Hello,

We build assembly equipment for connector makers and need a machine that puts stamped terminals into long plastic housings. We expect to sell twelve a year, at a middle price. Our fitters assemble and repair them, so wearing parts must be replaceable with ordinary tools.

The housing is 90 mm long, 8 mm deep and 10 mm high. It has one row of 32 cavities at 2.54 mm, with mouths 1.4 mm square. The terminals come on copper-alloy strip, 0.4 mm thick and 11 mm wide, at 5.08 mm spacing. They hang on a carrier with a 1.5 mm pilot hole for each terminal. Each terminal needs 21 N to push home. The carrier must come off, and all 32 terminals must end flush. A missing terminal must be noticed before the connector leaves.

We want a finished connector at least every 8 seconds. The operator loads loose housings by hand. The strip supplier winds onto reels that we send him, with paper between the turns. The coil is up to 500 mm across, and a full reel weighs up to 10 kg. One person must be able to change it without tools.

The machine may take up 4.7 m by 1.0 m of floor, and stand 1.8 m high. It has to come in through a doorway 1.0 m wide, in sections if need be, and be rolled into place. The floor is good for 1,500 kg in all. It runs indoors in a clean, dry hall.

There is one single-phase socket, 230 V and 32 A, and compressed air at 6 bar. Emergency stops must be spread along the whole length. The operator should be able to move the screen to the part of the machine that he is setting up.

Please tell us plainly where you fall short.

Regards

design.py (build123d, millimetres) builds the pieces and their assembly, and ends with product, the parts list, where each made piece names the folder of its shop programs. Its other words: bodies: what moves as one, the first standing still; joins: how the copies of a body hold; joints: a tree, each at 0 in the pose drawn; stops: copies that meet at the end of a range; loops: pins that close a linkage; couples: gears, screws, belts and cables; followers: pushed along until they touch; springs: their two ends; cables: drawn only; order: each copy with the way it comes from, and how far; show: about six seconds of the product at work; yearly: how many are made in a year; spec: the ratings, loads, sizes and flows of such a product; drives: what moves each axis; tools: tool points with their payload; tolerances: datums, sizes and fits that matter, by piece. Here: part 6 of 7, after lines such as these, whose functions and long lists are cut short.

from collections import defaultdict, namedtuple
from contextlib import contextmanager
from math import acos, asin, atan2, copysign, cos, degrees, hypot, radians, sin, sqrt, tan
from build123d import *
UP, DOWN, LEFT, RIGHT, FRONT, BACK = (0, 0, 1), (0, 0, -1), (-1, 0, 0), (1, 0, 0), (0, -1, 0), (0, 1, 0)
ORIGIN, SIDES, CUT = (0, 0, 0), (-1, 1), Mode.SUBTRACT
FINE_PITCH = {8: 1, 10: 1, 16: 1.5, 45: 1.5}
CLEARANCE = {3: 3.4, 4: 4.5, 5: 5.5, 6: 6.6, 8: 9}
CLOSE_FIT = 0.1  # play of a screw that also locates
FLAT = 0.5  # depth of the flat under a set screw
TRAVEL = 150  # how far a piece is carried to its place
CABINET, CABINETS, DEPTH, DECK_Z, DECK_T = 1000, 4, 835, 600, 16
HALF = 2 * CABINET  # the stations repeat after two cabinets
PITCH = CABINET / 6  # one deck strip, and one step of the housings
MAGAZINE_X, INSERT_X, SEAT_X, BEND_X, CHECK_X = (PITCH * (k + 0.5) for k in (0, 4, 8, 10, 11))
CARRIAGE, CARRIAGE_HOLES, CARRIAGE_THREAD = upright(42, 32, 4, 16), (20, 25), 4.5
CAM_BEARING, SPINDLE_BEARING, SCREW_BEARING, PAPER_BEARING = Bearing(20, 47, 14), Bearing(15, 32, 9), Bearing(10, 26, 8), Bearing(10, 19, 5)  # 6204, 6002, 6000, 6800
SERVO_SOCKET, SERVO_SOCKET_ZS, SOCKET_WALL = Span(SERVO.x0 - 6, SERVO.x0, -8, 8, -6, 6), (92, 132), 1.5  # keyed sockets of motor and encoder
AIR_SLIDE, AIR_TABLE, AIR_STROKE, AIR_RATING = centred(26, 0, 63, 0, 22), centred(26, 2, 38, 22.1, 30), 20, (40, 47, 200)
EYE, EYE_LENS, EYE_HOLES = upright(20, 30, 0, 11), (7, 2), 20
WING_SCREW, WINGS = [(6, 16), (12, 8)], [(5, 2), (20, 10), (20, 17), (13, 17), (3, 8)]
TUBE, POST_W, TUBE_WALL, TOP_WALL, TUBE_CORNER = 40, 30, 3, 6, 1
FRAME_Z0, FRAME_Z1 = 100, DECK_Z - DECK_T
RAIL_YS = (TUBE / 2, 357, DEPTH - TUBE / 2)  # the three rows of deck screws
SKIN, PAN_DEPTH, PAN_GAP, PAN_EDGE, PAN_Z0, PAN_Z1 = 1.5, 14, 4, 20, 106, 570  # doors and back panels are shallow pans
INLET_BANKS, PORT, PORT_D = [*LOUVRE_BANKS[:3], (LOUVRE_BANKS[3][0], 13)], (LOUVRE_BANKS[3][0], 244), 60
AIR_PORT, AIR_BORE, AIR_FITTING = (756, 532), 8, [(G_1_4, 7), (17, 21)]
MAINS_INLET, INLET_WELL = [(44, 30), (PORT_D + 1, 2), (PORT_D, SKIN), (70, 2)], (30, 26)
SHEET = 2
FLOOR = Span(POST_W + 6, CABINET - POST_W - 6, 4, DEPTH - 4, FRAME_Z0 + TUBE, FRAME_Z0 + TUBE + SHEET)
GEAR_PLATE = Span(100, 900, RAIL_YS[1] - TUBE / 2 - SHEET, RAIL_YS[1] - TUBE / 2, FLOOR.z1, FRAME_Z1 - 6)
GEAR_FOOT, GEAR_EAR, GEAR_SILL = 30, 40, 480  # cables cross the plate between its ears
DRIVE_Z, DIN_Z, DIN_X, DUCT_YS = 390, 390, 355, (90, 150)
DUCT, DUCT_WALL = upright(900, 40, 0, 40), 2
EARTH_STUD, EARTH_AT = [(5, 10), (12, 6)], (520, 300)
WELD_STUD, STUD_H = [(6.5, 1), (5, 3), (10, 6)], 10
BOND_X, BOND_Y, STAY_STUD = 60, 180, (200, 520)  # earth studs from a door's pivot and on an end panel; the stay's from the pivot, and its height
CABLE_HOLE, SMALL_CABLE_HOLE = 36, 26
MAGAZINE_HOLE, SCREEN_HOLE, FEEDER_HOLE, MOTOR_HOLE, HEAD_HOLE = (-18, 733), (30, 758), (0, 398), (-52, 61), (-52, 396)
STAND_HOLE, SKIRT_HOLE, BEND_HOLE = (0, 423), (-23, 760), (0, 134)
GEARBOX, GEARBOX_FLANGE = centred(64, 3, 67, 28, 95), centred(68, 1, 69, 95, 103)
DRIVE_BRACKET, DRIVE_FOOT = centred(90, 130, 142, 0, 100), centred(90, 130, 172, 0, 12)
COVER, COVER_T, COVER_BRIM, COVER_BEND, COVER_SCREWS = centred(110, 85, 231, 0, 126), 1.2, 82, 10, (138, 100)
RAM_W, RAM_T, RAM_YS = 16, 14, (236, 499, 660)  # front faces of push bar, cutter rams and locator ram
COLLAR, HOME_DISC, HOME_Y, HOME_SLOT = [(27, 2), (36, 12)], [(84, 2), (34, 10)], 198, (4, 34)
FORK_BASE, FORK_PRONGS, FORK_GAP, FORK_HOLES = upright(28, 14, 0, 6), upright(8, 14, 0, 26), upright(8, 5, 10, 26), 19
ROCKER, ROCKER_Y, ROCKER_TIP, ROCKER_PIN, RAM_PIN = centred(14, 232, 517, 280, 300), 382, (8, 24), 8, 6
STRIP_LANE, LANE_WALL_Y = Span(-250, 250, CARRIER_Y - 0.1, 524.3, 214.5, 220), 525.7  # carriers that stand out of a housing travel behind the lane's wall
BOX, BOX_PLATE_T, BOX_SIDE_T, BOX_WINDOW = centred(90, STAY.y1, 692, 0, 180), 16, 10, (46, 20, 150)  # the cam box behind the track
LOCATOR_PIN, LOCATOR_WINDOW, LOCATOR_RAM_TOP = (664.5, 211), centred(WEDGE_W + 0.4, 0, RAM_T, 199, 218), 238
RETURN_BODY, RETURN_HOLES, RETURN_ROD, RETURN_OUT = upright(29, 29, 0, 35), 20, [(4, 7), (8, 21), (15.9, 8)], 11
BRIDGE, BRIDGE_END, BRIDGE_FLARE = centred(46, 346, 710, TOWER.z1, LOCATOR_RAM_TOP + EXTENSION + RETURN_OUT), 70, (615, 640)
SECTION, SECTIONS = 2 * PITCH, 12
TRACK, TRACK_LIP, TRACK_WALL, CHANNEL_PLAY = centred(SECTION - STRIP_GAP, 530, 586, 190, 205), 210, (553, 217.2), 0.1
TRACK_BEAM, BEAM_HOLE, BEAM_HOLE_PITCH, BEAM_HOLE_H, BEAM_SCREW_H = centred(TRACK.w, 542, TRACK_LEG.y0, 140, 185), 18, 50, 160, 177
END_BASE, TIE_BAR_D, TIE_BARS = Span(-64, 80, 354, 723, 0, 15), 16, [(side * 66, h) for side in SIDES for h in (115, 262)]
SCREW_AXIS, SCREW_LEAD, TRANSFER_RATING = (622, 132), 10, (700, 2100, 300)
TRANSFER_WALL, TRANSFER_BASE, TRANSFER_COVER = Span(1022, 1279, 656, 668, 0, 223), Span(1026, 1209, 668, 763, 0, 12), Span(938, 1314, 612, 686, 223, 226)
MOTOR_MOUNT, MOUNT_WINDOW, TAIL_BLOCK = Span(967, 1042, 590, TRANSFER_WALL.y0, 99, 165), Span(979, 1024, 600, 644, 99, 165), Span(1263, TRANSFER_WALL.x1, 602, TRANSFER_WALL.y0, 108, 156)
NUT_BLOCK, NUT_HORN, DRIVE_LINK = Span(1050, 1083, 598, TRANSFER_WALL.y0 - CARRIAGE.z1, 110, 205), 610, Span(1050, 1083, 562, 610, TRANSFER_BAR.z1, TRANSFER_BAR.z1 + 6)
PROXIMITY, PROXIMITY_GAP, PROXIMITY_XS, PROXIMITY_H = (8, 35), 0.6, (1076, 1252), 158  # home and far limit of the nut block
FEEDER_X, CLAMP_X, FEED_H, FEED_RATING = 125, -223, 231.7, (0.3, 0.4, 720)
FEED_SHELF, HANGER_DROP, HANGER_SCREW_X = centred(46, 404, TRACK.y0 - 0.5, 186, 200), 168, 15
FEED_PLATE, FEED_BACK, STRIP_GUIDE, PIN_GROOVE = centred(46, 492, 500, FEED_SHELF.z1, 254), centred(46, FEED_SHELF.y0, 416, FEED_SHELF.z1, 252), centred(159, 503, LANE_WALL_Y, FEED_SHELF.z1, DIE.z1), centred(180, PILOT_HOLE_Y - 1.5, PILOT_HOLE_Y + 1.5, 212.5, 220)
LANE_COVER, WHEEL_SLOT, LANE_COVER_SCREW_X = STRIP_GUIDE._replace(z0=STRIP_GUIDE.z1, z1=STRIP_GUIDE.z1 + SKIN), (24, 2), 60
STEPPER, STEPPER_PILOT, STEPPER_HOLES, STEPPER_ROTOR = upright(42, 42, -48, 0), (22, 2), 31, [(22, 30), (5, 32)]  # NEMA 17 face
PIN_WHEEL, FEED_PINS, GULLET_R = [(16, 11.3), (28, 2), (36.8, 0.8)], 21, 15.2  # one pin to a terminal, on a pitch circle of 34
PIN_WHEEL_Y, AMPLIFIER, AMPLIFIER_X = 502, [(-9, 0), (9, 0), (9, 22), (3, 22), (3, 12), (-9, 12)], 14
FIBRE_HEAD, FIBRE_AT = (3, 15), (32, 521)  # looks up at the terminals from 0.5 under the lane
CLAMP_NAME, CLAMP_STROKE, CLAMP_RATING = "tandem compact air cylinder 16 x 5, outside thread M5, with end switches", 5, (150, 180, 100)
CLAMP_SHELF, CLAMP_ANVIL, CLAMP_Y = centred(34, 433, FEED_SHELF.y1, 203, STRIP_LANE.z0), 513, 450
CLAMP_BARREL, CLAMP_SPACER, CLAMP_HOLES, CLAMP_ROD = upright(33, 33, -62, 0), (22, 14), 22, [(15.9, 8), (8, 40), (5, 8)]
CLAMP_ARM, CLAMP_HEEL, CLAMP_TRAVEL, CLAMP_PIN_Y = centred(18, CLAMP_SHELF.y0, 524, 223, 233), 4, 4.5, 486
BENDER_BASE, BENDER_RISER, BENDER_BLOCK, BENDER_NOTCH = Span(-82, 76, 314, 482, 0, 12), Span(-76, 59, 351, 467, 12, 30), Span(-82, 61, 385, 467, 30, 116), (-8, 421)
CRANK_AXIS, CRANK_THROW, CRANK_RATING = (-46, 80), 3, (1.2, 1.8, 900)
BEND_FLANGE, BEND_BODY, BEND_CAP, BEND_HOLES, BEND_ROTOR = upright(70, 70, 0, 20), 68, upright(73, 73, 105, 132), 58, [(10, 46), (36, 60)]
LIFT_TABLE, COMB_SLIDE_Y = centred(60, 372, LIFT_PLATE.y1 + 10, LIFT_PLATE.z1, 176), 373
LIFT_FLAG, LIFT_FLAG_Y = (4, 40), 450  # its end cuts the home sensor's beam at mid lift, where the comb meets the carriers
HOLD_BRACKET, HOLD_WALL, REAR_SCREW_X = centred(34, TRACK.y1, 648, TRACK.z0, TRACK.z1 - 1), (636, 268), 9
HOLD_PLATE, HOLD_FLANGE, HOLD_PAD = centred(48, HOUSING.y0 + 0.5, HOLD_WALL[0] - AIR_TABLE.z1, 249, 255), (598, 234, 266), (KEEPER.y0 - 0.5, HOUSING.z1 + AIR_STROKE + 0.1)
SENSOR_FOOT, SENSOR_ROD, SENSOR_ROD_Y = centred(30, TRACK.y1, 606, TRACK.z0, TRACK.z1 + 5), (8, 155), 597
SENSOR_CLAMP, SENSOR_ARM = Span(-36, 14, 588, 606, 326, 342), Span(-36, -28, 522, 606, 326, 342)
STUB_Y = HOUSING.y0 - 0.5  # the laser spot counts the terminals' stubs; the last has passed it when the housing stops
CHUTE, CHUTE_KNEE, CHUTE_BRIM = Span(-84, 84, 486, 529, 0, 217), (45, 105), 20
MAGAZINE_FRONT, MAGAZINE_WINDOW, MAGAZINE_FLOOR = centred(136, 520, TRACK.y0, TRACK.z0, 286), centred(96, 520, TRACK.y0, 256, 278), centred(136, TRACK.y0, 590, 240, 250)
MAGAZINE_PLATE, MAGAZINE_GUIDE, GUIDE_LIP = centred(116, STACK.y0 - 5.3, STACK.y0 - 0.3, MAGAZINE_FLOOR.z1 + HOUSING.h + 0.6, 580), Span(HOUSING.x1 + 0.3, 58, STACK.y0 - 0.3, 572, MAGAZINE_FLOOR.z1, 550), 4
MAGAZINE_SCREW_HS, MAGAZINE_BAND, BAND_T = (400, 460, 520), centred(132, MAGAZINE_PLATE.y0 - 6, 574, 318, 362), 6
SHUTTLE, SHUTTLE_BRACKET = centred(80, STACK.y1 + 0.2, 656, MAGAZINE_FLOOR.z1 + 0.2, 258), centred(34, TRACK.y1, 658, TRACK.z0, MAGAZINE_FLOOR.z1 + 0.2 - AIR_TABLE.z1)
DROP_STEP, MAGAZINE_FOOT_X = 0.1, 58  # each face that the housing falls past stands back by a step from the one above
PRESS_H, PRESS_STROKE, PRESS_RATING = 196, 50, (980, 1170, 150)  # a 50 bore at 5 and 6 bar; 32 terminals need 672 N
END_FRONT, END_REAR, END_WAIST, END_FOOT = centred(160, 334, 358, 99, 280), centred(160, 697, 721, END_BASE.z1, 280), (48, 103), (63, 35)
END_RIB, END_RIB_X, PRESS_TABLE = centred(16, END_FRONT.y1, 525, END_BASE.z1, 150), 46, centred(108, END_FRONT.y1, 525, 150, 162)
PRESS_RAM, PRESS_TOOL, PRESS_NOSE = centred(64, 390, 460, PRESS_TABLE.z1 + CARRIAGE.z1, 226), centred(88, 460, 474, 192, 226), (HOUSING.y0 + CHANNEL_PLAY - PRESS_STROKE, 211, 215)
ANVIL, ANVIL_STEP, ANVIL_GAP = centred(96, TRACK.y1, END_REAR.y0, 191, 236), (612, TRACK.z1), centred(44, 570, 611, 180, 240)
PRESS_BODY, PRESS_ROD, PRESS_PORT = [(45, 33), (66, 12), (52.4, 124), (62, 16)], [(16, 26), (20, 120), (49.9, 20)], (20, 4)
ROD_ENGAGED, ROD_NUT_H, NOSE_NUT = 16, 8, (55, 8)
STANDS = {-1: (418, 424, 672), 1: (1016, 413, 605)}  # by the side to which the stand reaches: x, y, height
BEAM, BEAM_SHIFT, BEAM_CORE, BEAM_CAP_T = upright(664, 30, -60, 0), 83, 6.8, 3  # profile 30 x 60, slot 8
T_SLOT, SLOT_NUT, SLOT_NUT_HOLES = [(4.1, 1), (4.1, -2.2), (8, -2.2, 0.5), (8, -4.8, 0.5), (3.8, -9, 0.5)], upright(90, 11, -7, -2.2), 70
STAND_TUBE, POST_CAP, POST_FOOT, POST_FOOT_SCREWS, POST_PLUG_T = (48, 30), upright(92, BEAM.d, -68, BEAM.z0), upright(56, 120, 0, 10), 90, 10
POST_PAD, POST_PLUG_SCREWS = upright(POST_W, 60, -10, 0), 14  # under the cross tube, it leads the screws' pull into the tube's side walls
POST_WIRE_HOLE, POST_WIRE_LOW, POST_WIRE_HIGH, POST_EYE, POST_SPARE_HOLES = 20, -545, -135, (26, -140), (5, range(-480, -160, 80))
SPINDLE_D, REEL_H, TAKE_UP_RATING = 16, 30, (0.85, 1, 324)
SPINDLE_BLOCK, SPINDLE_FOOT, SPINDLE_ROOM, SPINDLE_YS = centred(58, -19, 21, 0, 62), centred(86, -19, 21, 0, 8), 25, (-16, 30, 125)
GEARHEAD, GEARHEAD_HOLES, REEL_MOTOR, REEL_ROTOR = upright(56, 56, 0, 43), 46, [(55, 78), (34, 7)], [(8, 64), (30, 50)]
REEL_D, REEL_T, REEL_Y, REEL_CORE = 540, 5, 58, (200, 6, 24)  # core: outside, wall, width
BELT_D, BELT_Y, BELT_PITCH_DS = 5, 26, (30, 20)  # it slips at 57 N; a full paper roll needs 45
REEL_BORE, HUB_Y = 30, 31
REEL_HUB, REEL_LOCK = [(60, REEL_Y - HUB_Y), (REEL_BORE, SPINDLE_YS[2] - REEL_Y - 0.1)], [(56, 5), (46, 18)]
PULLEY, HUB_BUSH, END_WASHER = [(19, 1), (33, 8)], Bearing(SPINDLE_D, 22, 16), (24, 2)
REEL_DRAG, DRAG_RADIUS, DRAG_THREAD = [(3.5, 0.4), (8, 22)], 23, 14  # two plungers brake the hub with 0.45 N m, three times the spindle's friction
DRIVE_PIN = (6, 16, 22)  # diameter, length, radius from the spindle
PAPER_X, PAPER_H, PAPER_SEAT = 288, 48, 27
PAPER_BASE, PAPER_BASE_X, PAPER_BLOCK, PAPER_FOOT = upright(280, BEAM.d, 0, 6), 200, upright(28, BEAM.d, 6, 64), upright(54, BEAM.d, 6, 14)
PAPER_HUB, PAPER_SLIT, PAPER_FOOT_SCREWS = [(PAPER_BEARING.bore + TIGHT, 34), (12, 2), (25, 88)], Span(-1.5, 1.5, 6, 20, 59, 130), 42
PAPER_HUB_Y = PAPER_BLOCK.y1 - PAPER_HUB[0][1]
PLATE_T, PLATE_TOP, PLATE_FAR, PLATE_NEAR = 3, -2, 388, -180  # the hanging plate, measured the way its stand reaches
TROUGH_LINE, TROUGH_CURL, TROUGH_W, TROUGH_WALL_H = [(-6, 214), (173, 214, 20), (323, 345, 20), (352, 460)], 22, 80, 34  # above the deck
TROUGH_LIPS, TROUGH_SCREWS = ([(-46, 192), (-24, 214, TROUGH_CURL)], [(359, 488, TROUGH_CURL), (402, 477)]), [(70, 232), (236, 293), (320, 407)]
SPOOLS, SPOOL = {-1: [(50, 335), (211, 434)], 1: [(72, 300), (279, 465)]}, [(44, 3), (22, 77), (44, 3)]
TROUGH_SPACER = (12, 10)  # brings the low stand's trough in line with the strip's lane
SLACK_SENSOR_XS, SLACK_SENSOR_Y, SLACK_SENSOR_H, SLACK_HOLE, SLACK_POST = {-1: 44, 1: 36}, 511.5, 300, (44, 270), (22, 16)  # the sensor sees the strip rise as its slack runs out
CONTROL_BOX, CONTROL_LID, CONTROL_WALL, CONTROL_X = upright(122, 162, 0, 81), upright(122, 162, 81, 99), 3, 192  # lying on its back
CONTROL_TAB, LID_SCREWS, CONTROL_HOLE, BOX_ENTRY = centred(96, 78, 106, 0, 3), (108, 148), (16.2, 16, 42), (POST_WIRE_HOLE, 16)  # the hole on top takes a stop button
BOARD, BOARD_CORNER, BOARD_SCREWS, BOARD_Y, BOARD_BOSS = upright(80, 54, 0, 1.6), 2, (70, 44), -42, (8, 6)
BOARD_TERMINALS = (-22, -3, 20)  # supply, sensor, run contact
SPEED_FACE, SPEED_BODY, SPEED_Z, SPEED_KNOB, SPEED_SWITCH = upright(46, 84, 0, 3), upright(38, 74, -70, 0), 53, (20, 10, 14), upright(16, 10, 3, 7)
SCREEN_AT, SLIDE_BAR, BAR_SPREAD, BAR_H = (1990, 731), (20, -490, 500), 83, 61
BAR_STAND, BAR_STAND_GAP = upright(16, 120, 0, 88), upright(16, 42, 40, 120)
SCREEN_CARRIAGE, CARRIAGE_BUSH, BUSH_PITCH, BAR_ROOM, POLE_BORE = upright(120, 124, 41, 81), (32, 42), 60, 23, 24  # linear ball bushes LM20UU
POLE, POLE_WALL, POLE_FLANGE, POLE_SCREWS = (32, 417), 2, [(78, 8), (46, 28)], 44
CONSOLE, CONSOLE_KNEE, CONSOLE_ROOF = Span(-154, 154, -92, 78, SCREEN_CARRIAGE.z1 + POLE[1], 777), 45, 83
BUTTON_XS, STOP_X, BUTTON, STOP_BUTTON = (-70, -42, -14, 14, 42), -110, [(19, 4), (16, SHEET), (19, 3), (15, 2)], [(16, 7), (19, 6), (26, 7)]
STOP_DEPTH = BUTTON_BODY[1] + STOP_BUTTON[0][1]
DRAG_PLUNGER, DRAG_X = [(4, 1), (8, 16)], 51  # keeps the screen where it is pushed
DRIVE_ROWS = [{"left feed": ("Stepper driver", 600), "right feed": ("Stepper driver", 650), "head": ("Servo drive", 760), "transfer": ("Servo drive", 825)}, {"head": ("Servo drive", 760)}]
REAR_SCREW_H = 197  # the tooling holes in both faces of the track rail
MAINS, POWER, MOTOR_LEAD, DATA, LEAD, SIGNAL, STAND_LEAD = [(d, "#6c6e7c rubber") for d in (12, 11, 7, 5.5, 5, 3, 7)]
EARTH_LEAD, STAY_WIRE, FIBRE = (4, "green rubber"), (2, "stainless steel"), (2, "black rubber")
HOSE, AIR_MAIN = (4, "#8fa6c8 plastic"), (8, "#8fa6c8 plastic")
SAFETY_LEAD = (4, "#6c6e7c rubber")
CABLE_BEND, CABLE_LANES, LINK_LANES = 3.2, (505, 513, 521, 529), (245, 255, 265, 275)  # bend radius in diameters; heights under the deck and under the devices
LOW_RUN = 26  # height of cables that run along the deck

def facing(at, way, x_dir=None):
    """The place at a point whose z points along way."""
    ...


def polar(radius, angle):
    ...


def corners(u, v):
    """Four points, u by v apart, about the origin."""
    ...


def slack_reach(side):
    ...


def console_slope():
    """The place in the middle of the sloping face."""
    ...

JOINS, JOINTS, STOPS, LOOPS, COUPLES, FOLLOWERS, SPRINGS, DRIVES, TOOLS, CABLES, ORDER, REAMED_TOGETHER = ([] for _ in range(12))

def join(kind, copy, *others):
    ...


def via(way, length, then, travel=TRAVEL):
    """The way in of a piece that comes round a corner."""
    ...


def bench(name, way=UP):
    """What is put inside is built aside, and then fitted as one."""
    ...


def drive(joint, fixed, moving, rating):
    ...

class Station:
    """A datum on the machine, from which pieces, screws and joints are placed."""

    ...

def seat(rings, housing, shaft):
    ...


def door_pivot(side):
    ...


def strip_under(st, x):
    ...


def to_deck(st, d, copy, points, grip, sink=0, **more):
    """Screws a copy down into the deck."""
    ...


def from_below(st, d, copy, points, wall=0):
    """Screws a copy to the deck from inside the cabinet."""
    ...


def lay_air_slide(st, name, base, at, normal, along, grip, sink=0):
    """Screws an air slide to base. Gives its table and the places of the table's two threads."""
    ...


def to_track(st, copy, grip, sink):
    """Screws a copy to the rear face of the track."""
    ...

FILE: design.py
def to_beam(st, shelf, span, spread):
    st.screw(5, shelf, beams[int(st.datum.X // SECTION)], [(side * spread, TRACK_BEAM.y0, BEAM_SCREW_H) for side in SIDES], FRONT, 19, TRACK_BEAM.y0 - span.y1 + span.h - 19, TRACK_BEAM.d, then=DOWN)

def lay_feeder(x, n):
    st, body = Station(x), f"strip feed {n}"
    with bench(body, FRONT):
        shelf = st.put("Feeder shelf")
        lane = st.put("Strip guide")
        for side in SIDES:
            st.put("Fibre head", (side * FIBRE_AT[0], FIBRE_AT[1], STRIP_LANE.z0 - 0.5), DOWN)
            st.tap(lane, (side * FIBRE_AT[0], FIBRE_AT[1], STRIP_GUIDE.z0), UP, FIBRE_HEAD[0], 0, STRIP_LANE.z0 - STRIP_GUIDE.z0)
        st.screw(4, lane, shelf, [(side * HANGER_SCREW_X, STRIP_GUIDE.y0 + 5, FEED_SHELF.z1) for side in SIDES], UP, 10, STRIP_GUIDE.h - 10, FEED_SHELF.h)
        st.screw(3, st.put("Lane cover"), lane, [(side * LANE_COVER_SCREW_X, STRIP_GUIDE.y0 + 5, LANE_COVER.z0) for side in SIDES], UP, LANE_COVER.h, kind="Button screw")
        with bench(f"feed motor {n}"):
            plate, place = st.put("Feeder motor plate"), facing((0, FEED_PLATE.y0, FEED_H), BACK)
            stator, rotor = st.put("Feed stator", place, FRONT), st.put("Feed rotor", place, None, body)
            st.screw(3, plate, stator, [(u, FEED_PLATE.y0, FEED_H + v) for u, v in corners(STEPPER_HOLES, STEPPER_HOLES)], BACK, 4.5, FEED_PLATE.d - 4.5, length=8)
            wheel = st.put("Pin wheel", facing((0, PIN_WHEEL_Y, FEED_H), BACK), BACK, body)
            st.set_screw(4, wheel, (0, PIN_WHEEL_Y + 6, FEED_H + STEPPER_ROTOR[1][0] / 2 - FLAT), UP, (PIN_WHEEL[0][0] - STEPPER_ROTOR[1][0]) / 2 + FLAT)
        back = st.put("Feeder back plate")
        for copy, span in ((plate, FEED_PLATE), (back, FEED_BACK)):
            st.screw(4, shelf, copy, [(side * 7, span.y, FEED_SHELF.z1) for side in SIDES], DOWN, 10, FEED_SHELF.h - 10)
        for side in SIDES:
            at = (side * AMPLIFIER_X, FEED_BACK.y, FEED_BACK.z1)
            st.screw(3, st.put("Strip sensor", Pos(at) * Pos(0, 3, 0)), back, [at], UP, AMPLIFIER[-1][1], length=16)
    to_beam(st, shelf, FEED_SHELF, HANGER_SCREW_X)
    st.joint(body, "hinge", (0, FEED_PLATE.y0, FEED_H), BACK)
    drive(body, stator, rotor, FEED_RATING)


def lay_strip_clamp(x, n):
    st, body = Station(x), f"strip clamp {n}"
    with bench(body, FRONT):
        shelf = st.put("Clamp shelf")
        barrel, rod = st.put("Clamp cylinder body", (0, CLAMP_Y, CLAMP_SHELF.z0), DOWN), st.put("Clamp cylinder rod", (0, CLAMP_Y, CLAMP_ARM.z0), None, body)
        st.screw(4, shelf, barrel, [(side * CLAMP_HOLES / 2, CLAMP_Y + side * CLAMP_HOLES / 2, CLAMP_SHELF.z0) for side in SIDES], UP, 6, CLAMP_SHELF.h - 6)
        st.tap(st.put("Clamp arm", body=body), (0, CLAMP_Y, CLAMP_ARM.z0), UP, 5, 0, CLAMP_ARM.h)
        st.dowel(RAM_PIN, 30, (0, CLAMP_PIN_Y, CLAMP_SHELF.z0), UP, shelf)
    to_beam(st, shelf, CLAMP_SHELF, 10)
    st.joint(body, "slide", (0, CLAMP_Y, CLAMP_SHELF.z0), DOWN, (0, CLAMP_TRAVEL))
    drive(body, barrel, rod, CLAMP_RATING)


def lay_hold_down(x, n):
    st = Station(x)
    with bench(f"hold-down {n}", [(0, 2, 0), (0, 0, TRAVEL)]):
        bracket = st.put("Hold-down bracket")
        table, threads = lay_air_slide(st, f"hold-down {n}", bracket, (0, *HOLD_WALL), FRONT, DOWN, 6, HOLD_BRACKET.y1 - HOLD_WALL[0] - 6)
        st.screw(4, st.put("Hold-down plate", way=FRONT, body=table.body), table, threads, FRONT, HOLD_PLATE.y1 - HOLD_FLANGE[0], then=RIGHT)
    to_track(st, bracket, 29, HOLD_BRACKET.d - 29)


def lay_eye(st, base, place, wall, piece="Photo sensor"):
    way = tuple(Plane(place).z_dir)
    st.screw(3, st.put(piece, place, way), base, [(place * Pos(side * EYE_HOLES / 4, EYE_HOLES / 2)).position for side in SIDES], way, EYE.h - 2, 2, wall)


def lay_check_sensor(x):
    st = Station(x)
    foot = st.put("Sensor foot", way=BACK)
    to_track(st, foot, 14, SENSOR_FOOT.d - 14)
    st.put("Sensor rod", (0, SENSOR_ROD_Y, SENSOR_FOOT.z0))
    arm, behind = st.put("Sensor arm"), SENSOR_ROD_Y + SENSOR_ROD[0] / 2
    for copy, h in ((foot, SENSOR_FOOT.z1 - 5), (arm, SENSOR_ARM.z)):
        st.set_screw(4, copy, (0, behind, h), BACK, SENSOR_FOOT.y1 - behind)
    lay_eye(st, arm, facing((SENSOR_ARM.x0, STUB_Y, SENSOR_ARM.z - EYE_HOLES / 2), LEFT, FRONT), SENSOR_ARM.w, "Laser sensor")


def lay_chute():
    st = Station(CHECK_X)
    with bench("reject chute"):
        front, sides = st.put("Chute front"), [st.put("Chute side", way=BACK), st.put("Chute slope", way=BACK)]
        join("weld", front, *sides)  # TIG
        join("weld", st.put("Chute back", way=BACK), *sides)
    to_deck(st, 4, front, [(x, CHUTE.y0 - CHUTE_BRIM + 8) for x in (CHUTE.x0 + 20, CHUTE_KNEE[0] - 20)], SKIN, kind="Button screw")


def lay_magazine():
    st = Station(MAGAZINE_X)
    bracket = st.put("Shuttle bracket", way=BACK)
    to_track(st, bracket, 34, SHUTTLE_BRACKET.d - 34)
    table, threads = lay_air_slide(st, "shuttle", bracket, (0, SHUTTLE_BRACKET.y1, SHUTTLE_BRACKET.z1), UP, FRONT, SHUTTLE_BRACKET.h)
    with bench("magazine"):
        floor, front = st.put("Magazine floor"), st.put("Magazine front", way=FRONT)
        st.screw(4, front, floor, [(side * (MAGAZINE_FLOOR.x1 - 7), TRACK.y0, MAGAZINE_FLOOR.z) for side in SIDES], FRONT, 5, MAGAZINE_FRONT.d - 5)
        guides = {1: st.put("Magazine guide"), -1: st.put("Magazine guide", Pos(0, 0, 2 * MAGAZINE_GUIDE.z) * Rot(0, 180, 0))}
        plate, band, x = st.put("Magazine plate", way=UP), st.put("Magazine band", way=FRONT), round(MAGAZINE_GUIDE.x)
        for side, guide in guides.items():
            st.screw(5, floor, guide, [(side * x, round(MAGAZINE_GUIDE.y), MAGAZINE_FLOOR.z1)], DOWN, 4, MAGAZINE_FLOOR.h - 4)
            st.screw(4, plate, guide, [(side * x, MAGAZINE_PLATE.y1, h) for h in MAGAZINE_SCREW_HS], FRONT, MAGAZINE_PLATE.d, wall=MAGAZINE_GUIDE.d, kind="Button screw")
            st.screw(4, [band, plate], guide, [(side * x, MAGAZINE_PLATE.y1, MAGAZINE_BAND.z)], FRONT, MAGAZINE_PLATE.d + BAND_T, wall=MAGAZINE_GUIDE.d)
    st.screw(5, front, rails[0], [(side * MAGAZINE_FOOT_X, TRACK.y0, REAR_SCREW_H) for side in SIDES], FRONT, 4, MAGAZINE_FRONT.d - 4)
    st.screw(4, st.put("Shuttle", way=BACK, body="shuttle"), table, threads, UP, SHUTTLE.h, length=12)


def lay_end_frame():
    """Base, ribs and table of the end press, which the track passes through."""
    st = Station(HALF + CHECK_X)
    with bench("end frame"):
        base, ribs = st.put("End base"), {side: st.put("End rib", (side * END_RIB_X, 0, 0)) for side in SIDES}
        table = st.put("Press table")
        for side, rib in ribs.items():
            ys = (END_RIB.y0 + 25, END_RIB.y1 - 25)
            st.screw(6, base, rib, [(side * END_RIB_X, y, END_RIB.z0) for y in ys], DOWN, 7, END_BASE.h - 7)
            st.screw(6, table, rib, [(side * END_RIB_X, y, END_RIB.z1) for y in ys], UP, 5, PRESS_TABLE.h - 5)
    to_deck(st, 8, base, [(side * 25, y) for side in SIDES for y in (END_RIB.y1 + 10, END_REAR.y0 - 40)], 6, END_BASE.h - 6)
    return base, ribs, table


def lay_end_press(ribs, table):
    st, body = Station(HALF + CHECK_X), "end press"
    carriage, threads = st.guide("Medium", table, (0, PRESS_RAM.y + PRESS_STROKE / 2, PRESS_TABLE.z1), UP, BACK, body, -PRESS_STROKE / 2, PRESS_TABLE.h)
    with bench("press ram"):
        ram, tool = st.put("Press ram", body=body), st.put("Press tool", way=BACK, body=body)
        st.screw(5, tool, ram, [(side * 23, PRESS_RAM.y1, PRESS_TOOL.z0 + 9) for side in SIDES], BACK, 8, PRESS_TOOL.d - 8)
    st.screw(3, ram, carriage, threads, UP, 21.5, PRESS_RAM.h - 21.5, CARRIAGE_THREAD, length=25)
    front = st.put("End front plate", way=FRONT)
    for side, rib in ribs.items():
        st.screw(6, front, rib, [(side * END_RIB_X, END_FRONT.y1, END_RIB.z1 - drop) for drop in (14, 36)], FRONT, 16, END_FRONT.d - 16)
    with bench("press anvil", BACK):
        rear, anvil = st.put("End rear plate"), st.put("Press anvil", way=FRONT)
        st.screw(6, rear, anvil, [(u, END_REAR.y0, ANVIL.z + v) for u, v in corners(50, 27)], BACK, 16, END_REAR.d - 16)
    for side in SIDES:
        st.screw(5, rear, end_base, [(side * (END_FOOT[0] - 6), END_REAR.y, END_BASE.z1)], UP, END_FOOT[1] - END_BASE.z1, wall=END_BASE.h, then=(side, 0, 0))
    for x, h in TIE_BARS:
        tie = st.put("Tie bar", facing((x, END_FRONT.y1, h), BACK)) if h > TRACK.z1 else low_ties[x]
        st.screw(8, front, tie, [(x, END_FRONT.y1, h)], FRONT, 15, END_FRONT.d - 15)
        st.screw(8, rear, tie, [(x, END_REAR.y0, h)], BACK, 15, END_REAR.d - 15)
    st.put("Nose nut", facing((0, END_FRONT.y1, PRESS_H), BACK))
    st.put("Rod nut", facing((0, PRESS_RAM.y0, PRESS_H), FRONT), UP, body)
    barrel = st.put("Press cylinder body", facing((0, END_FRONT.y0, PRESS_H), FRONT), FRONT)
    rod = st.put("Press cylinder rod", facing((0, PRESS_RAM.y0, PRESS_H), FRONT), None, body)
    st.drill(front, (0, END_FRONT.y0, PRESS_H), BACK, PRESS_BODY[0][0] + 2 * CLOSE_FIT, END_FRONT.d)
    st.tap(ram, (0, PRESS_RAM.y0, PRESS_H), BACK, PRESS_ROD[0][0], ROD_ENGAGED, pitches=FINE_PITCH)
    st.joint(body, "slide", (0, PRESS_RAM.y, PRESS_H), BACK, (0, PRESS_STROKE))
    drive(body, barrel, rod, PRESS_RATING)
    TOOLS.append({"on": tool.name, "at": st.point((0, *PRESS_NOSE[:2])), "payload_kg": 0.01})


def lay_stand(half, side, n):
    x, y, height = STANDS[side]
    st, foot = Station(half * HALF + x, y, DECK_Z + height), Station(half * HALF + x, y)
    reel, take_up, paper, kind = f"reel {n}", f"take-up {n}", f"paper hub {n}", "Low" if side > 0 else "High"
    with bench(f"post {n}"):
        base, post, cap = foot.put("Post plug" if side > 0 else "Post foot"), st.put(f"{kind} post"), st.put("Post cap")
        join("weld", post, base, cap)  # MIG
        for end, h in ((1, POST_WIRE_LOW), (side, POST_WIRE_HIGH)):
            join("snap", st.put("Grommet", facing((end * STAND_TUBE[0] / 2, 0, h), (-end, 0, 0)), (end, 0, 0)), post)
    if side > 0:
        tube_x = CABINET + POST_W / 2 - x
        pad = foot.put("Post pad", (tube_x, 0, -DECK_T - TUBE), DOWN)
        foot.screw(8, [pad, cabinets[2 * half + 1]["cross"], strip_under(foot, 0)], base, [(tube_x, u * POST_PLUG_SCREWS / 2, 0) for u in SIDES], DOWN, DECK_T + TUBE + POST_PAD.h, wall=POST_PLUG_T)
    else:
        to_deck(foot, 8, base, [(0, u * POST_FOOT_SCREWS / 2) for u in SIDES], POST_FOOT.h)
    seats = {"post": ((0, 0, BEAM.z0), DOWN), "paper": ((side * PAPER_BASE_X, 0, 0), UP), "spindle": (ORIGIN, UP), "box": ((side * CONTROL_X, BEAM.y0, BEAM.z0 + BEAM.y1), FRONT),
             "far": ((side * (PLATE_FAR - 70), BEAM.y1, BEAM.y0), BACK), "near": ((side * (PLATE_NEAR + 60), BEAM.y1, BEAM.y0), BACK)}
    with bench(f"beam {n}"):
        beam = st.put("Reel beam", (side * BEAM_SHIFT, 0, 0))
        nuts = {key: st.put("Slot nut", facing(*place), [(-side * (BEAM.w + TRAVEL), 0, 0)]) for key, place in seats.items()}
        for end in SIDES:
            join("press", st.put("Beam cap", facing((side * BEAM_SHIFT + end * BEAM.x1, 0, BEAM.z), (end, 0, 0)), (end, 0, 0)), beam)

    def to_slot(key, copy, thick):
        at, way = map(Vector, seats[key])
        points = [at + way * SLOT_NUT.z1 + Vector(end * SLOT_NUT_HOLES / 2, 0, 0) for end in SIDES]
        st.screw(6, copy, nuts[key], points, way, thick - SLOT_NUT.z1, wall=SLOT_NUT.h, kind="Button screw", length=(thick + 8) // 2 * 2)

    to_slot("post", cap, POST_CAP.h)
    plate, face = st.put(f"{kind} hanging plate", way=[(0, 0, 4 * TRAVEL)]), BEAM.y1 + PLATE_T
    to_slot("far", plate, PLATE_T)
    to_slot("near", plate, PLATE_T)
    gap = TROUGH_SPACER[1] * (side > 0)
    with bench(f"trough {n}", [(0, 0, 4 * TRAVEL)] if gap else via(BACK, 3.6, UP, 4 * TRAVEL)):  # lowered between the plate's screw heads and the track
        turn = Pos(0, face + gap) * Rot(0, 0, 90 - 90 * side)
        walls = [foot.put("Trough wall", Pos(0, SHEET / 2) * turn)]
        floor = foot.put("Trough floor", Pos(0, SHEET + TROUGH_W / 2) * turn, BACK)
        walls.append(foot.put("Trough wall", Pos(0, 1.5 * SHEET + TROUGH_W) * turn, BACK))
        join("weld", floor, *walls)  # TIG stitches
    for u, h in TROUGH_SCREWS if gap else ():
        foot.put("Trough spacer", facing((side * u, face, h), BACK))
    foot.screw(4, plate, walls[0], [(side * u, face + gap, h) for u, h in TROUGH_SCREWS], FRONT, PLATE_T + gap, wall=SHEET, kind="Button screw")
    join("snap", foot.put("Grommet", facing((side * SLACK_HOLE[0], face, SLACK_HOLE[1]), FRONT), via(BACK, 20, UP, 50)), plate)
    at = Vector(SLACK_SENSOR_XS[side], face, SLACK_SENSOR_H + EYE_HOLES / 2)
    with bench(f"slack sensor {n}"):
        arm = foot.put(f"{kind} sensor post", at)
        lay_eye(foot, arm, facing(at + Vector(0, slack_reach(side), -EYE_HOLES / 2), BACK, LEFT), 0)
    foot.screw(4, plate, arm, [at + Vector(end * SLACK_POST[0] / 4, 0, 0) for end in SIDES], FRONT, PLATE_T, kind="Button screw")
    for u, h in SPOOLS[side]:
        foot.screw(6, plate, foot.put("Guide spool", facing((side * u, face, h), BACK), BACK), [(side * u, face, h)], FRONT, PLATE_T, kind="Button screw")

    housing = st.put("Spindle block")
    to_slot("spindle", housing, SPINDLE_FOOT.h)
    pairs = [st.bearing("Spindle bearing", (0, SPINDLE_BLOCK.y1 - k * SPINDLE_BEARING.width, REEL_H), BACK, BACK, take_up) for k in (2, 1)]
    with bench(take_up, BACK):
        spindle = st.put("Reel spindle", facing((0, SPINDLE_YS[0], REEL_H), BACK), BACK, take_up)
        pulley = st.put("Drive pulley", facing((0, SPINDLE_BLOCK.y1, REEL_H), BACK), FRONT, take_up)
        join("press", pulley, spindle)
    for rings in pairs:
        seat(rings, housing, spindle)
    for h in (REEL_H - DRAG_RADIUS, REEL_H + DRAG_RADIUS):
        st.put("Reel drag", facing((0, HUB_Y, h), FRONT), FRONT)
        st.tap(housing, (0, SPINDLE_BLOCK.y1, h), FRONT, 8, 0, DRAG_THREAD)
        st.drill(housing, (0, SPINDLE_BLOCK.y0, h), BACK, CLEARANCE[8], SPINDLE_BLOCK.d - DRAG_THREAD)
    place = facing((0, SPINDLE_BLOCK.y0, REEL_H), FRONT)
    stator, rotor = st.put("Reel motor stator", place, FRONT), st.put("Reel motor shaft", place, None, take_up)
    st.screw(4, stator, housing, [(u, SPINDLE_BLOCK.y0, REEL_H + v) for u, v in corners(GEARHEAD_HOLES, GEARHEAD_HOLES)], FRONT, GEARHEAD.h)
    st.set_screw(4, spindle, (0, SPINDLE_YS[0] + 8, REEL_H + REEL_ROTOR[0][0] / 2), UP, (SPINDLE_BEARING.bore - REEL_ROTOR[0][0]) / 2)

    rest = st.put("Paper base", (side * PAPER_BASE_X, 0, 0))
    to_slot("paper", rest, PAPER_BASE.h)
    pillow = st.put("Paper block", (side * PAPER_X, 0, 0))
    st.screw(4, pillow, rest, [(side * PAPER_X + u * PAPER_FOOT_SCREWS / 2, 0, PAPER_BASE.z1) for u in SIDES], UP, PAPER_FOOT.h, wall=PAPER_BASE.h, length=12)
    pairs = [st.bearing("Paper bearing", (side * PAPER_X, PAPER_BLOCK.y1 - PAPER_SEAT, PAPER_H), BACK, BACK, paper)]
    with bench(paper, BACK):  # it takes its front bearing along; a slotted plate under the hub presses on both rings
        winder = st.put("Paper hub", facing((side * PAPER_X, PAPER_HUB_Y, PAPER_H), BACK, LEFT), BACK, paper)
        pairs.append(st.bearing("Paper bearing", (side * PAPER_X, PAPER_BLOCK.y1 - PAPER_BEARING.width, PAPER_H), BACK, FRONT, paper))
    for rings in pairs:
        seat(rings, pillow, winder)
    belt = st.put("Paper belt", facing((0, BELT_Y, REEL_H), BACK, (side * PAPER_X, 0, PAPER_H - REEL_H)), "wound")  # stretched on by 6%
    with bench(f"reel hub {n}", BACK):
        hub = st.put("Reel hub", facing((0, HUB_Y, REEL_H), BACK), BACK, reel)
        for at, way in ((HUB_Y, FRONT), (REEL_Y + REEL_HUB[1][1], BACK)):
            join("press", st.put("Hub bush", facing((0, at, REEL_H), -Vector(way)), way, reel), hub)
        st.dowel(DRIVE_PIN[0], DRIVE_PIN[1], (DRIVE_PIN[2], REEL_Y + REEL_T - DRIVE_PIN[1], REEL_H), BACK, hub)
    end = (0, SPINDLE_YS[2], REEL_H)
    st.put("End washer", facing(end, BACK), BACK, take_up)
    st.screw(8, [], spindle, [end], BACK, END_WASHER[1])
    with bench(reel, BACK):
        flanges = [st.put("Reel flange", facing((0, REEL_Y, REEL_H), BACK), BACK, reel)]
        core = st.put("Reel core", facing((0, REEL_Y + REEL_T, REEL_H), BACK), BACK, reel)
        flanges.append(st.put("Reel flange", facing((0, REEL_Y + REEL_T + REEL_CORE[2], REEL_H), BACK), BACK, reel))
        join("glue", core, *flanges)
    lock_y = REEL_Y + 2 * REEL_T + REEL_CORE[2]
    lock, screw_y = st.put("Reel lock", facing((0, lock_y, REEL_H), BACK), BACK, reel), lock_y + REEL_LOCK[0][1] + 11
    st.put("Wing screw", (0, screw_y, REEL_H + REEL_BORE / 2 + WING_SCREW[0][1]), UP, reel)
    st.tap(lock, (0, screw_y, REEL_H + REEL_LOCK[1][0] / 2), DOWN, 6, 0, (REEL_LOCK[1][0] - REEL_BORE) / 2 + 1)
    st.joint(take_up, "hinge", (0, SPINDLE_BLOCK.y1, REEL_H), BACK)
    st.joint(reel, "hinge", (0, HUB_Y + HUB_BUSH.width / 2, REEL_H), BACK, on=take_up)
    st.joint(paper, "hinge", (side * PAPER_X, 0, PAPER_H), BACK)
    COUPLES.append({"follows": paper, "drive": take_up, "between": [winder.name, pulley.name], "belt": belt.name})
    drive(take_up, stator, rotor, TAKE_UP_RATING)

    place = facing((side * CONTROL_X, BEAM.y0, BEAM.z0 - CONTROL_BOX.y1), FRONT)
    box = st.put("Control box", place, FRONT)
    to_slot("box", box, CONTROL_TAB.h)
    for piece, end in (("Grommet", -side), ("Blind grommet", side)):
        entry = facing((side * CONTROL_X + end * CONTROL_BOX.x1, BEAM.y0 - BOX_ENTRY[1], POST_WIRE_HIGH), (-end, 0, 0))
        join("snap", st.put(piece, entry, via((end, 0, 0), 20, FRONT)), box)
    top = Vector(side * CONTROL_X + CONTROL_HOLE[1], BEAM.y0 - CONTROL_HOLE[2], BEAM.z0)
    st.put("Stop button", facing(top, UP))
    st.put("Button nut", facing(top - Vector(0, 0, CONTROL_WALL), DOWN), via(DOWN, 32, FRONT))
    on_board = place * Pos(0, BOARD_Y, CONTROL_WALL + BOARD_BOSS[1])
    st.screw(3, st.put("Relay board", on_board, FRONT), box, [(on_board * Pos(u, v)).position for u, v in corners(*BOARD_SCREWS)], FRONT, BOARD.h, kind="Button screw")
    join("snap", st.put("Speed controller", place * facing((CONTROL_BOX.x1, 0, SPEED_Z), RIGHT, DOWN), RIGHT), box)
    st.screw(4, st.put("Control lid", place, FRONT), box, [(place * Pos(u, v, CONTROL_LID.z0)).position for u, v in corners(*LID_SCREWS)], FRONT, 13, CONTROL_LID.h - 13)


def lay_screen():
    st, body = Station(*SCREEN_AT), "screen"
    d, start, end = SLIDE_BAR
    with bench("screen slide"):
        carriage = st.put("Screen carriage", body=body)
        for at in [(SCREEN_CARRIAGE.x0 + depth, side * BAR_SPREAD / 2, BAR_H) for depth in (BUSH_PITCH, 0) for side in SIDES]:
            join("press", st.put("Carriage bush", facing(at, RIGHT), LEFT, body), carriage)
        bars = [st.put("Screen bar", (0, side * BAR_SPREAD / 2, BAR_H), [(end - start, 0, 0)]) for side in SIDES]
        stands = {x: st.put("Bar stand", (x, 0, 0), way) for x, way in ((start + BAR_STAND.x1, LEFT), (end - BAR_STAND.x1, RIGHT))}
        for x, stand in stands.items():
            for side in SIDES:
                st.set_screw(6, stand, (x, side * BAR_SPREAD / 2, BAR_H + d / 2), UP, BAR_STAND.z1 - BAR_H - d / 2)
        drag = st.put("Drag plunger", facing((DRAG_X, (BAR_SPREAD + d) / 2, BAR_H), BACK), BACK, body)
        st.tap(carriage, (DRAG_X, SCREEN_CARRIAGE.y1, BAR_H), FRONT, DRAG_PLUNGER[1][0], 0, SCREEN_CARRIAGE.y1 - (BAR_SPREAD + d) / 2)
    for x, stand in stands.items():
        from_below(st, 6, stand, [(x, side * (BAR_STAND.y1 - 8)) for side in SIDES])
    square = corners(POLE_SCREWS, POLE_SCREWS)
    flanges = [st.put("Pole flange", (0, 0, SCREEN_CARRIAGE.z1), UP, body)]
    st.screw(4, flanges[0], carriage, [(u, v, SCREEN_CARRIAGE.z1) for u, v in square], UP, POLE_FLANGE[0][1])
    st.put("Screen pole", (0, 0, SCREEN_CARRIAGE.z1), UP, body)
    with bench("console"):
        back, face = st.put("Console back", body=body), st.put("Console face", body=body)
        join("weld", face, back)  # TIG, ground flush
        for side in SIDES:
            join("weld", st.put("Console side", (side * (CONSOLE.w - SHEET) / 2, 0, 0), (side, 0, 0), body), back, face)
        flanges.append(st.put("Pole flange", Pos(0, 0, CONSOLE.z0) * Rot(0, 180, 0), DOWN, body))
        st.screw(4, flanges[1], back, [(u, v, CONSOLE.z0) for u, v in square], DOWN, POLE_FLANGE[0][1], wall=SHEET)
        for x in (STOP_X, *BUTTON_XS):
            at = Vector(x, CONSOLE.y1, CONSOLE.z0 + CONSOLE_KNEE / 2)
            st.put("Stop button" if x == STOP_X else "Push button", facing(at, BACK), BACK, body)
            st.put("Button nut", facing(at - Vector(0, SHEET, 0), FRONT), [(0, -40, 0), (0, 0, 60), (0, TRAVEL, TRAVEL)], body)
        join("snap", st.put("Touch panel", console_slope(), tuple(Plane(console_slope()).z_dir), body), face)
    for flange, h in zip(flanges, (SCREEN_CARRIAGE.z1 + 24, CONSOLE.z0 - 24)):
        st.set_screw(6, flange, (0, POLE[0] / 2, h), BACK, (POLE_FLANGE[1][0] - POLE[0]) / 2)
    travel = [x - side * (BAR_STAND.x1 + SCREEN_CARRIAGE.x1) for side, x in zip(SIDES, stands)]
    st.joint(body, "slide", (0, 0, BAR_H), RIGHT, travel, holds_by=[drag.name, bars[1].name])
    STOPS.extend({"joint": body, "at": at, "between": [carriage.name, stand.name]} for at, stand in zip(travel, stands.values()))


HOLE_USE = defaultdict(int)


def cable(kind, *points, moving=("frame", 0)):
    """A cable along a line with rounded corners; its first points ride on the moving body."""
    points, through = [Vector(point) for point in points], []
    runs = [b - a for a, b in zip(points, points[1:])]
    for k, point in enumerate(points):
        body = moving[0] if k < moving[1] else "frame"
        near = runs[max(k - 1, 0):k + 1]
        cut = min(CABLE_BEND * kind[0] * tan(radians(near[0].get_angle(near[-1]) / 2)), *[run.length * (0.98 if run in (runs[0], runs[-1]) else 0.49) for run in near])
        for run, side in zip(near, SIDES):
            way = run.normalized()
            through.append([body, [round(v, 2) for v in point + way * cut * side], [round(v, 4) for v in way]])
    CABLES.append({"d": kind[0], "finish": kind[1], "through": through})


def hole_spot(x, hole, d=CABLE_HOLE):
    """The next free place in a cable hole of the deck strip under x: seven in a ring, then the middle."""
    middle = (x // PITCH + 0.5) * PITCH + hole[0], hole[1]
    HOLE_USE[middle] += 1
    return Vector(middle) + Vector(polar(d / 4 * (HOLE_USE[middle] < 8), 51 * HOLE_USE[middle] + 150))


def home_run(kind, st, above, spot, port, **more):
    """From a unit over the deck, down through a hole, and along under the deck to its port."""
    lane, points = CABLE_LANES[len(CABLES) % len(CABLE_LANES)], [st.point(at) for at in above]
    sill = [(port.X, RAIL_YS[1], lane)] * (spot.Y > GEAR_PLATE.y1)
    cable(kind, *points, (spot.X, spot.Y, points[-1][2]), (spot.X, spot.Y, lane), *sill, (port.X, port.Y, lane), port, **more)


def link(kind, a, b, duct=None):
    """Between the lower terminals of two devices; to another cabinet, through a floor duct."""
    lane, step = LINK_LANES[len(CABLES) % len(LINK_LANES)], Vector(copysign(5, b.X - a.X), 0, 0)
    a, b = a + step, b - step
    trunk = [(a.X, duct, lane), (a.X, duct, FLOOR.z1 + DUCT.z), (b.X, duct, FLOOR.z1 + DUCT.z), (b.X, duct, lane)] if duct else []
    cable(kind, a, (a.X, a.Y, lane), *trunk, (b.X, b.Y, lane), b)


def wire_cabinets(ports):
    under = [{name[:-len(" below")]: at for name, at in row.items() if name.endswith(" below")} for row in ports]
    inlet, breaker = Vector(MAINS_INLET[0][1] + MAINS_INLET[1][1], DEPTH - PORT[0], PORT[1]), under[0]["Breaker"]
    cable(MAINS, inlet, (breaker.X - 8, inlet.Y, inlet.Z), (breaker.X - 8, breaker.Y, inlet.Z), breaker - Vector(8, 0, 0))
    for a, b in (("Breaker", "Mains filter"), ("Mains filter", "Contactor"), ("Mains filter", "Power supply"), ("Mains filter", "Terminal row"), ("Contactor", "Terminal row")):
        link(POWER, under[0][a], under[0][b])
    link(LEAD, under[0]["Contactor"], under[1]["Safety relay"], DUCT_YS[1] + 10)
    link(LEAD, under[1]["Safety relay"], under[1]["Controller"])
    for k, row in enumerate(under):  # the loop of the stop buttons, and the drives' safe torque off
        for name in sorted(row.keys() & {"Terminal row", "head", "transfer"}):
            link(SAFETY_LEAD, under[1]["Safety relay"] + Vector(0, 12 * k - 18, 0), row[name] + Vector(0, 15, 0), None if k == 1 else DUCT_YS[1] - 10)
    for k, row in enumerate(under):
        for name in sorted(row.keys() - {"Breaker", "Mains filter", "Contactor", "Safety relay", "Terminal row", "inputs"}):
            link(MOTOR_LEAD if name in ("head", "transfer") else LEAD, row["Terminal row"], row[name])
        if k:
            for side in SIDES:  # the switched trunk, and the trunk of unswitched mains and 24 V
                link(POWER, under[k - 1]["Terminal row"] + Vector(20, 6 * side, 0), row["Terminal row"] + Vector(-20, 6 * side, 0), DUCT_YS[0] + 6 * side)
            link(DATA, under[k - 1]["inputs"], row["inputs"], DUCT_YS[1])
        for name in DRIVE_ROWS[k % 2]:
            link(SIGNAL, row["inputs"], row[name] + Vector(0, -20, 0))
        stud, bank, inputs = ports[k]["earth"], ports[k]["Valve bank"], ports[k]["inputs"]
        cable(EARTH_LEAD, row["Terminal row"], (row["Terminal row"].X, row["Terminal row"].Y, stud.Z), (stud.X, row["Terminal row"].Y, stud.Z), stud)
        cable(LEAD, bank, (bank.X, bank.Y, GEAR_SILL + 15), (inputs.X - 20, RAIL_YS[1], GEAR_SILL + 15), (inputs.X - 20, inputs.Y, GEAR_SILL + 15), inputs - Vector(20, 0, 0))
    air = [ports[-1]["Air service unit"]] + [row["Valve bank"] for row in reversed(ports)]
    dump, h = air[0] + Vector(25, -15, 0), GEAR_SILL + 8
    cable(LEAD, dump, (dump.X, dump.Y, h), (inputs.X + 20, RAIL_YS[1], h), (inputs.X + 20, inputs.Y, h), inputs + Vector(20, 0, 0))
    cable(AIR_MAIN, (CABINETS * CABINET + SKIN - AIR_FITTING[1][1], *AIR_PORT), (air[0].X, *AIR_PORT), air[0])
    for a, b in zip(air, air[1:]):
        cable(AIR_MAIN, a + Vector(-35, 20, 0), (a.X - 35, a.Y + 20, DRIVE_Z), (b.X + 35, b.Y + 20, DRIVE_Z), b + Vector(35, 20, 0))

def wire_panels(k):
    """Earth leads from the gear plate to the frame, and on to each door and panel; and each door's stay wire."""
    st, h, front, inside = Station(k * CABINET, z=0), EARTH_AT[1], RAIL_YS[0], SKIN + STUD_H - PAN_GAP - PAN_DEPTH
    post, plate, low = POST_W + STUD_H - 3, GEAR_PLATE.y0 - 3, LINK_LANES[0] - 30
    cable(EARTH_LEAD, *map(st.point, [(EARTH_AT[0], plate, h - EARTH_STUD[1][0] / 2), (EARTH_AT[0], plate, low), (post, plate, low), (post, front, low), (post, front, h - WELD_STUD[2][0] / 2)]))
    for side in SIDES:
        door, stay = (f"door {2 * k + 1 + (side > 0)}", 1), door_pivot(side) - side * STAY_STUD[0]
        x, turn, tip, end = door_pivot(side) - side * BOND_X, *[CABINET / 2 + side * (CABINET / 2 - u) for u in (2 * POST_W, POST_W + STUD_H, STUD_H)]
        loop = [(x, inside, h), (x, 2 * TUBE, h), (turn, 2 * TUBE, h), (turn, front, h), (tip, front, h)]
        cable(EARTH_LEAD, *map(st.point, loop), moving=door)
        cable(STAY_WIRE, *map(st.point, [(stay, inside, STAY_STUD[1]), (stay, 3, STAY_STUD[1]), (stay, 3, DIN_Z - 20), (stay, front, DIN_Z - 20), (stay, front, FRAME_Z1 - TUBE - STUD_H)]), moving=door)
        if side < 0:
            cable(EARTH_LEAD, *[st.point((u, DEPTH - v, z)) for u, v, z in loop])
        if k == (CABINETS - 1) * (side > 0):
            cable(EARTH_LEAD, *map(st.point, [(end, BOND_Y, h), (tip + 3 * side, BOND_Y, h), (tip + 3 * side, front, h + 40), (tip + 3 * side, front, h + WELD_STUD[2][0] / 2)]))


def hose(st, above, spot, bank, **more):
    """From a cylinder down to the next valve of a bank."""
    HOLE_USE[bank] += 1
    valve, lane, points = bank + Vector(9 * HOLE_USE[bank] - 45, -20, 0), GEAR_SILL + 5 * HOLE_USE[bank], [st.point(at) for at in above]
    cable(HOSE, *points, (spot.X, spot.Y, points[-1][2]), (spot.X, spot.Y, lane), (valve.X, valve.Y, lane), valve, **more)


def pipe_cylinder(st, runs, hole, ports, **more):
    """Two hoses, and the lead of the end switches."""
    for above in runs[:2]:
        hose(st, above, hole_spot(*hole), ports["Valve bank"], **more)
    home_run(SIGNAL, st, runs[2], hole_spot(*hole), ports["inputs"], **more)


def wire_head(x, inserting, ports):
    st, ram_y = Station(x), RAM_YS[2] + RAM_T / 2
    for kind, z, side in zip((MOTOR_LEAD, DATA), SERVO_SOCKET_ZS, SIDES):
        plug = [(SERVO_SOCKET.x0 - out, GEARBOX.y, GEARBOX_FLANGE.z1 + z) for out in (1 - SERVO_SOCKET.w, 15)]
        home_run(kind, st, plug, hole_spot(x, MOTOR_HOLE), ports["head"] + Vector(0, 8 * side, 0))
    lane = (DRIVE_FOOT.x0 + COVER.x0 + COVER_T) / 2
    home_run(SIGNAL, st, [(FORK_PRONGS.x0, HOME_Y - 4, 12), (lane, HOME_Y - 4, 12)], Vector(x + lane, MOTOR_HOLE[1] + 6), ports["inputs"])
    h = (LOCATOR_RAM_TOP + RETURN_OUT if inserting else BRIDGE.z1) + RETURN_BODY.h - 8
    hose(st, [(RETURN_BODY.x0, ram_y, h), (BOX.x0 - 4, ram_y, h), (BOX.x0 - 4, ram_y, 4), (-PITCH / 2, BOX.y0 + 20, 4), (-PITCH / 2, TRACK.y0, 4), (-PITCH / 2, HEAD_HOLE[1], LOW_RUN)],
         hole_spot(x, HEAD_HOLE, SMALL_CABLE_HOLE), ports["Valve bank"])


def wire_feeders(x, ports):
    for side, job, hole in ((-1, "left feed", (x - PITCH, FEEDER_HOLE)), (1, "right feed", (x, HEAD_HOLE, SMALL_CABLE_HOLE))):
        st, y, out = Station(x + side * FEEDER_X), FEED_PLATE.y0 + STEPPER.z0 + 25, STEPPER.x0 - 20
        home_run(LEAD, st, [(STEPPER.x0, y, FEED_H), (out, y, FEED_H), (out, y - 65 * (side > 0), LOW_RUN)], hole_spot(*hole), ports[job])
        for end in SIDES:
            y, top, low = FEED_BACK.y1 + 19 + 2 * end, FEED_BACK.z1 + 3, FEED_SHELF.z1 + 14
            home_run(SIGNAL, st, [(end * AMPLIFIER_X, FEED_BACK.y1 + 6, top), (end * AMPLIFIER_X, y, top), (end * AMPLIFIER_X, y, low), (out, y, low), (out, y - 25 * (side > 0), LOW_RUN)],
                     hole_spot(*hole), ports["inputs"])
            u, y, low = end * FIBRE_AT[0], FEED_BACK.y + 3, FEED_SHELF.z0 - 4
            cable(FIBRE, *map(st.point, [(u, FIBRE_AT[1], STRIP_LANE.z0 - 0.5 - FIBRE_HEAD[1]), (u, FIBRE_AT[1], low), (u, y, low), (u, y, top), (end * (AMPLIFIER_X + 6), y, top)]))
    st = Station(x + CLAMP_X)
    outlets = ((CLAMP_SHELF.z0 - 12, 44), (CLAMP_SHELF.z0 - 2 * CLAMP_BARREL.h, 32), (CLAMP_SHELF.z0 + CLAMP_BARREL.z, 38))
    pipe_cylinder(st, [[(CLAMP_BARREL.x1, CLAMP_Y, h), (out, CLAMP_Y, h), (out, CLAMP_Y, LOW_RUN)] for h, out in outlets], (x - PITCH, FEEDER_HOLE), ports)


def wire_transfer(x, ports):
    st, (axis_y, axis_h), hole = Station(x), SCREW_AXIS, (x + CABINET + 1, STAND_HOLE)
    for kind, back, side in zip((MOTOR_LEAD, DATA), SERVO_SOCKET_ZS, SIDES):
        u, y = MOTOR_MOUNT.x0 - back, 490 - 8 * side
        home_run(kind, st, [(u, axis_y, axis_h + SERVO_SOCKET.x1 - 1), (u, axis_y, LOW_RUN), (u, y, LOW_RUN), (STANDS[1][0], y, LOW_RUN)], hole_spot(*hole), ports["transfer"] + Vector(0, 8 * side, 0))
    for u, side in zip(PROXIMITY_XS, SIDES):
        behind, past, y = TRANSFER_BASE.y1 + 12 + 2 * side, MOTOR_MOUNT.x0 - 60 - 2 * side, 510 - 2 * side
        home_run(SIGNAL, st, [(u, NUT_BLOCK.y1 + PROXIMITY_GAP + PROXIMITY[1], PROXIMITY_H), (u, behind, PROXIMITY_H), (u, behind, LOW_RUN), (past, behind, LOW_RUN), (past, y, LOW_RUN),
                              (STANDS[1][0] + 20, y, LOW_RUN)], hole_spot(*hole), ports["inputs"])


def wire_bender(x, ports):
    st, (axis_x, axis_h), rear = Station(x), CRANK_AXIS, (x - PITCH, SKIRT_HOLE)
    end = BENDER_BLOCK.y0 - BEND_CAP.z1
    home_run(LEAD, st, [(axis_x + 20, end, axis_h - 25), (axis_x + 20, end - 20, axis_h - 25), (axis_x + 25, end - 50, LOW_RUN)], hole_spot(x, BEND_HOLE), ports["Motor relay"])
    h, y = LIFT_TABLE.z1 + AIR_SLIDE.z, BENDER_RISER.y0 - 10
    pipe_cylinder(st, [[(u, COMB_SLIDE_Y, h), (u, y, h), (u, y, LOW_RUN)] for u in (2, 8, -4)], (x, BEND_HOLE), ports, moving=(f"comb lift {int(x // HALF) + 1}", 1))
    h = BENDER_BLOCK.z1 + 12
    home_run(SIGNAL, st, [(FORK_PRONGS.x1, LIFT_FLAG_Y - 4, h), (20, LIFT_FLAG_Y - 4, h), (20, y, h), (20, y, LOW_RUN)], hole_spot(x, BEND_HOLE), ports["inputs"])
    h, out = HOLD_WALL[1] - 8, AIR_SLIDE.x1 + 15
    pipe_cylinder(st, [[(AIR_SLIDE.x1, HOLD_WALL[0] - v, h), (out, HOLD_WALL[0] - v, h), (out, HOLD_WALL[0] - v, LOW_RUN)] for v in (5, 11, 17)], rear, ports)
    u, h, y = SENSOR_ARM.x0 - EYE.z, SENSOR_ARM.z - EYE_HOLES / 2 + EYE.y1, SENSOR_FOOT.y1 + 4
    home_run(SIGNAL, Station(x + PITCH), [(u, STUB_Y, h), (u, STUB_Y, h + 12), (u, y, h + 12), (u, y, ANVIL.z1 + 6), (-90, y, ANVIL.z1 + 6), (-90, y, LOW_RUN)], hole_spot(*rear), ports["inputs"])


def wire_stand(half, side, ports):
    x, y, height = STANDS[side]
    st, box_x, entry_y = Station(half * HALF + x, y, DECK_Z + height), side * CONTROL_X, BEAM.y0 - BOX_ENTRY[1]
    middle = BEAM.z0 - CONTROL_BOX.y1
    edge, terminal_y, wall = middle + BOARD_Y + BOARD.y1 - 2, entry_y + 2, side * (CONTROL_X - CONTROL_BOX.x1 - 25)
    supply, sensor, contact = (box_x + u for u in BOARD_TERMINALS)
    hole = (st.datum.X + PITCH, FEEDER_HOLE) if side < 0 else (st.datum.X, STAND_HOLE)
    high, button = POST_WIRE_HIGH + 2, (box_x + CONTROL_HOLE[1], BEAM.y0 - CONTROL_HOLE[2], BEAM.z0 - STOP_DEPTH)
    to_button = [button, (*button[:2], button[2] - 8), (button[0], entry_y - 4, button[2] - 8), (button[0], entry_y - 4, high - 4)]
    for kind, inside, v, dip in ((STAND_LEAD, [(supply, terminal_y, edge), (supply, entry_y, high)], 0, 0), (SAFETY_LEAD, to_button, -4, 4)):
        down = [(wall, entry_y + v, high - dip), (side * 50, v, high - dip), (0, v, high - dip), (0, v, POST_WIRE_LOW - dip / 2), (48, v, POST_WIRE_LOW - dip / 2)]
        home_run(kind, st, inside + down[:5 - (side > 0)], hole_spot(*hole), ports["Terminal row"])
    u, h, near = side * SLACK_HOLE[0], SLACK_HOLE[1] - height, BEAM.y1 + PLATE_T + 14
    eye = Vector(SLACK_SENSOR_XS[side] + EYE.x0, SLACK_SENSOR_Y - y + EYE.z, SLACK_SENSOR_H - height)
    cable(SIGNAL, *map(st.point, [eye, (eye.X - 12, eye.Y, eye.Z), (eye.X - 12, near, eye.Z), (u, near, h), (u, 6, h), (u, 6, high - 25), (wall, entry_y, high - 6),
                                  (sensor, entry_y, high - 6), (sensor, terminal_y, edge)]))
    cable(SIGNAL, *map(st.point, [(contact, terminal_y, edge), (contact, terminal_y - 4, edge + 11), (contact, BEAM.y0 - SPEED_Z + SPEED_BODY.x1, edge + 11)]))
    motor_y, lane = SPINDLE_BLOCK.y0 - GEARHEAD.h - 15, (entry_y + 4, high - 4)
    cable(LEAD, *map(st.point, [(0, motor_y, REEL_H - REEL_MOTOR[0][0] / 2), (0, motor_y, lane[1]), (wall, *lane), (box_x, *lane), (box_x, BEAM.y0 - SPEED_Z + SPEED_BODY.x1, lane[1])]))
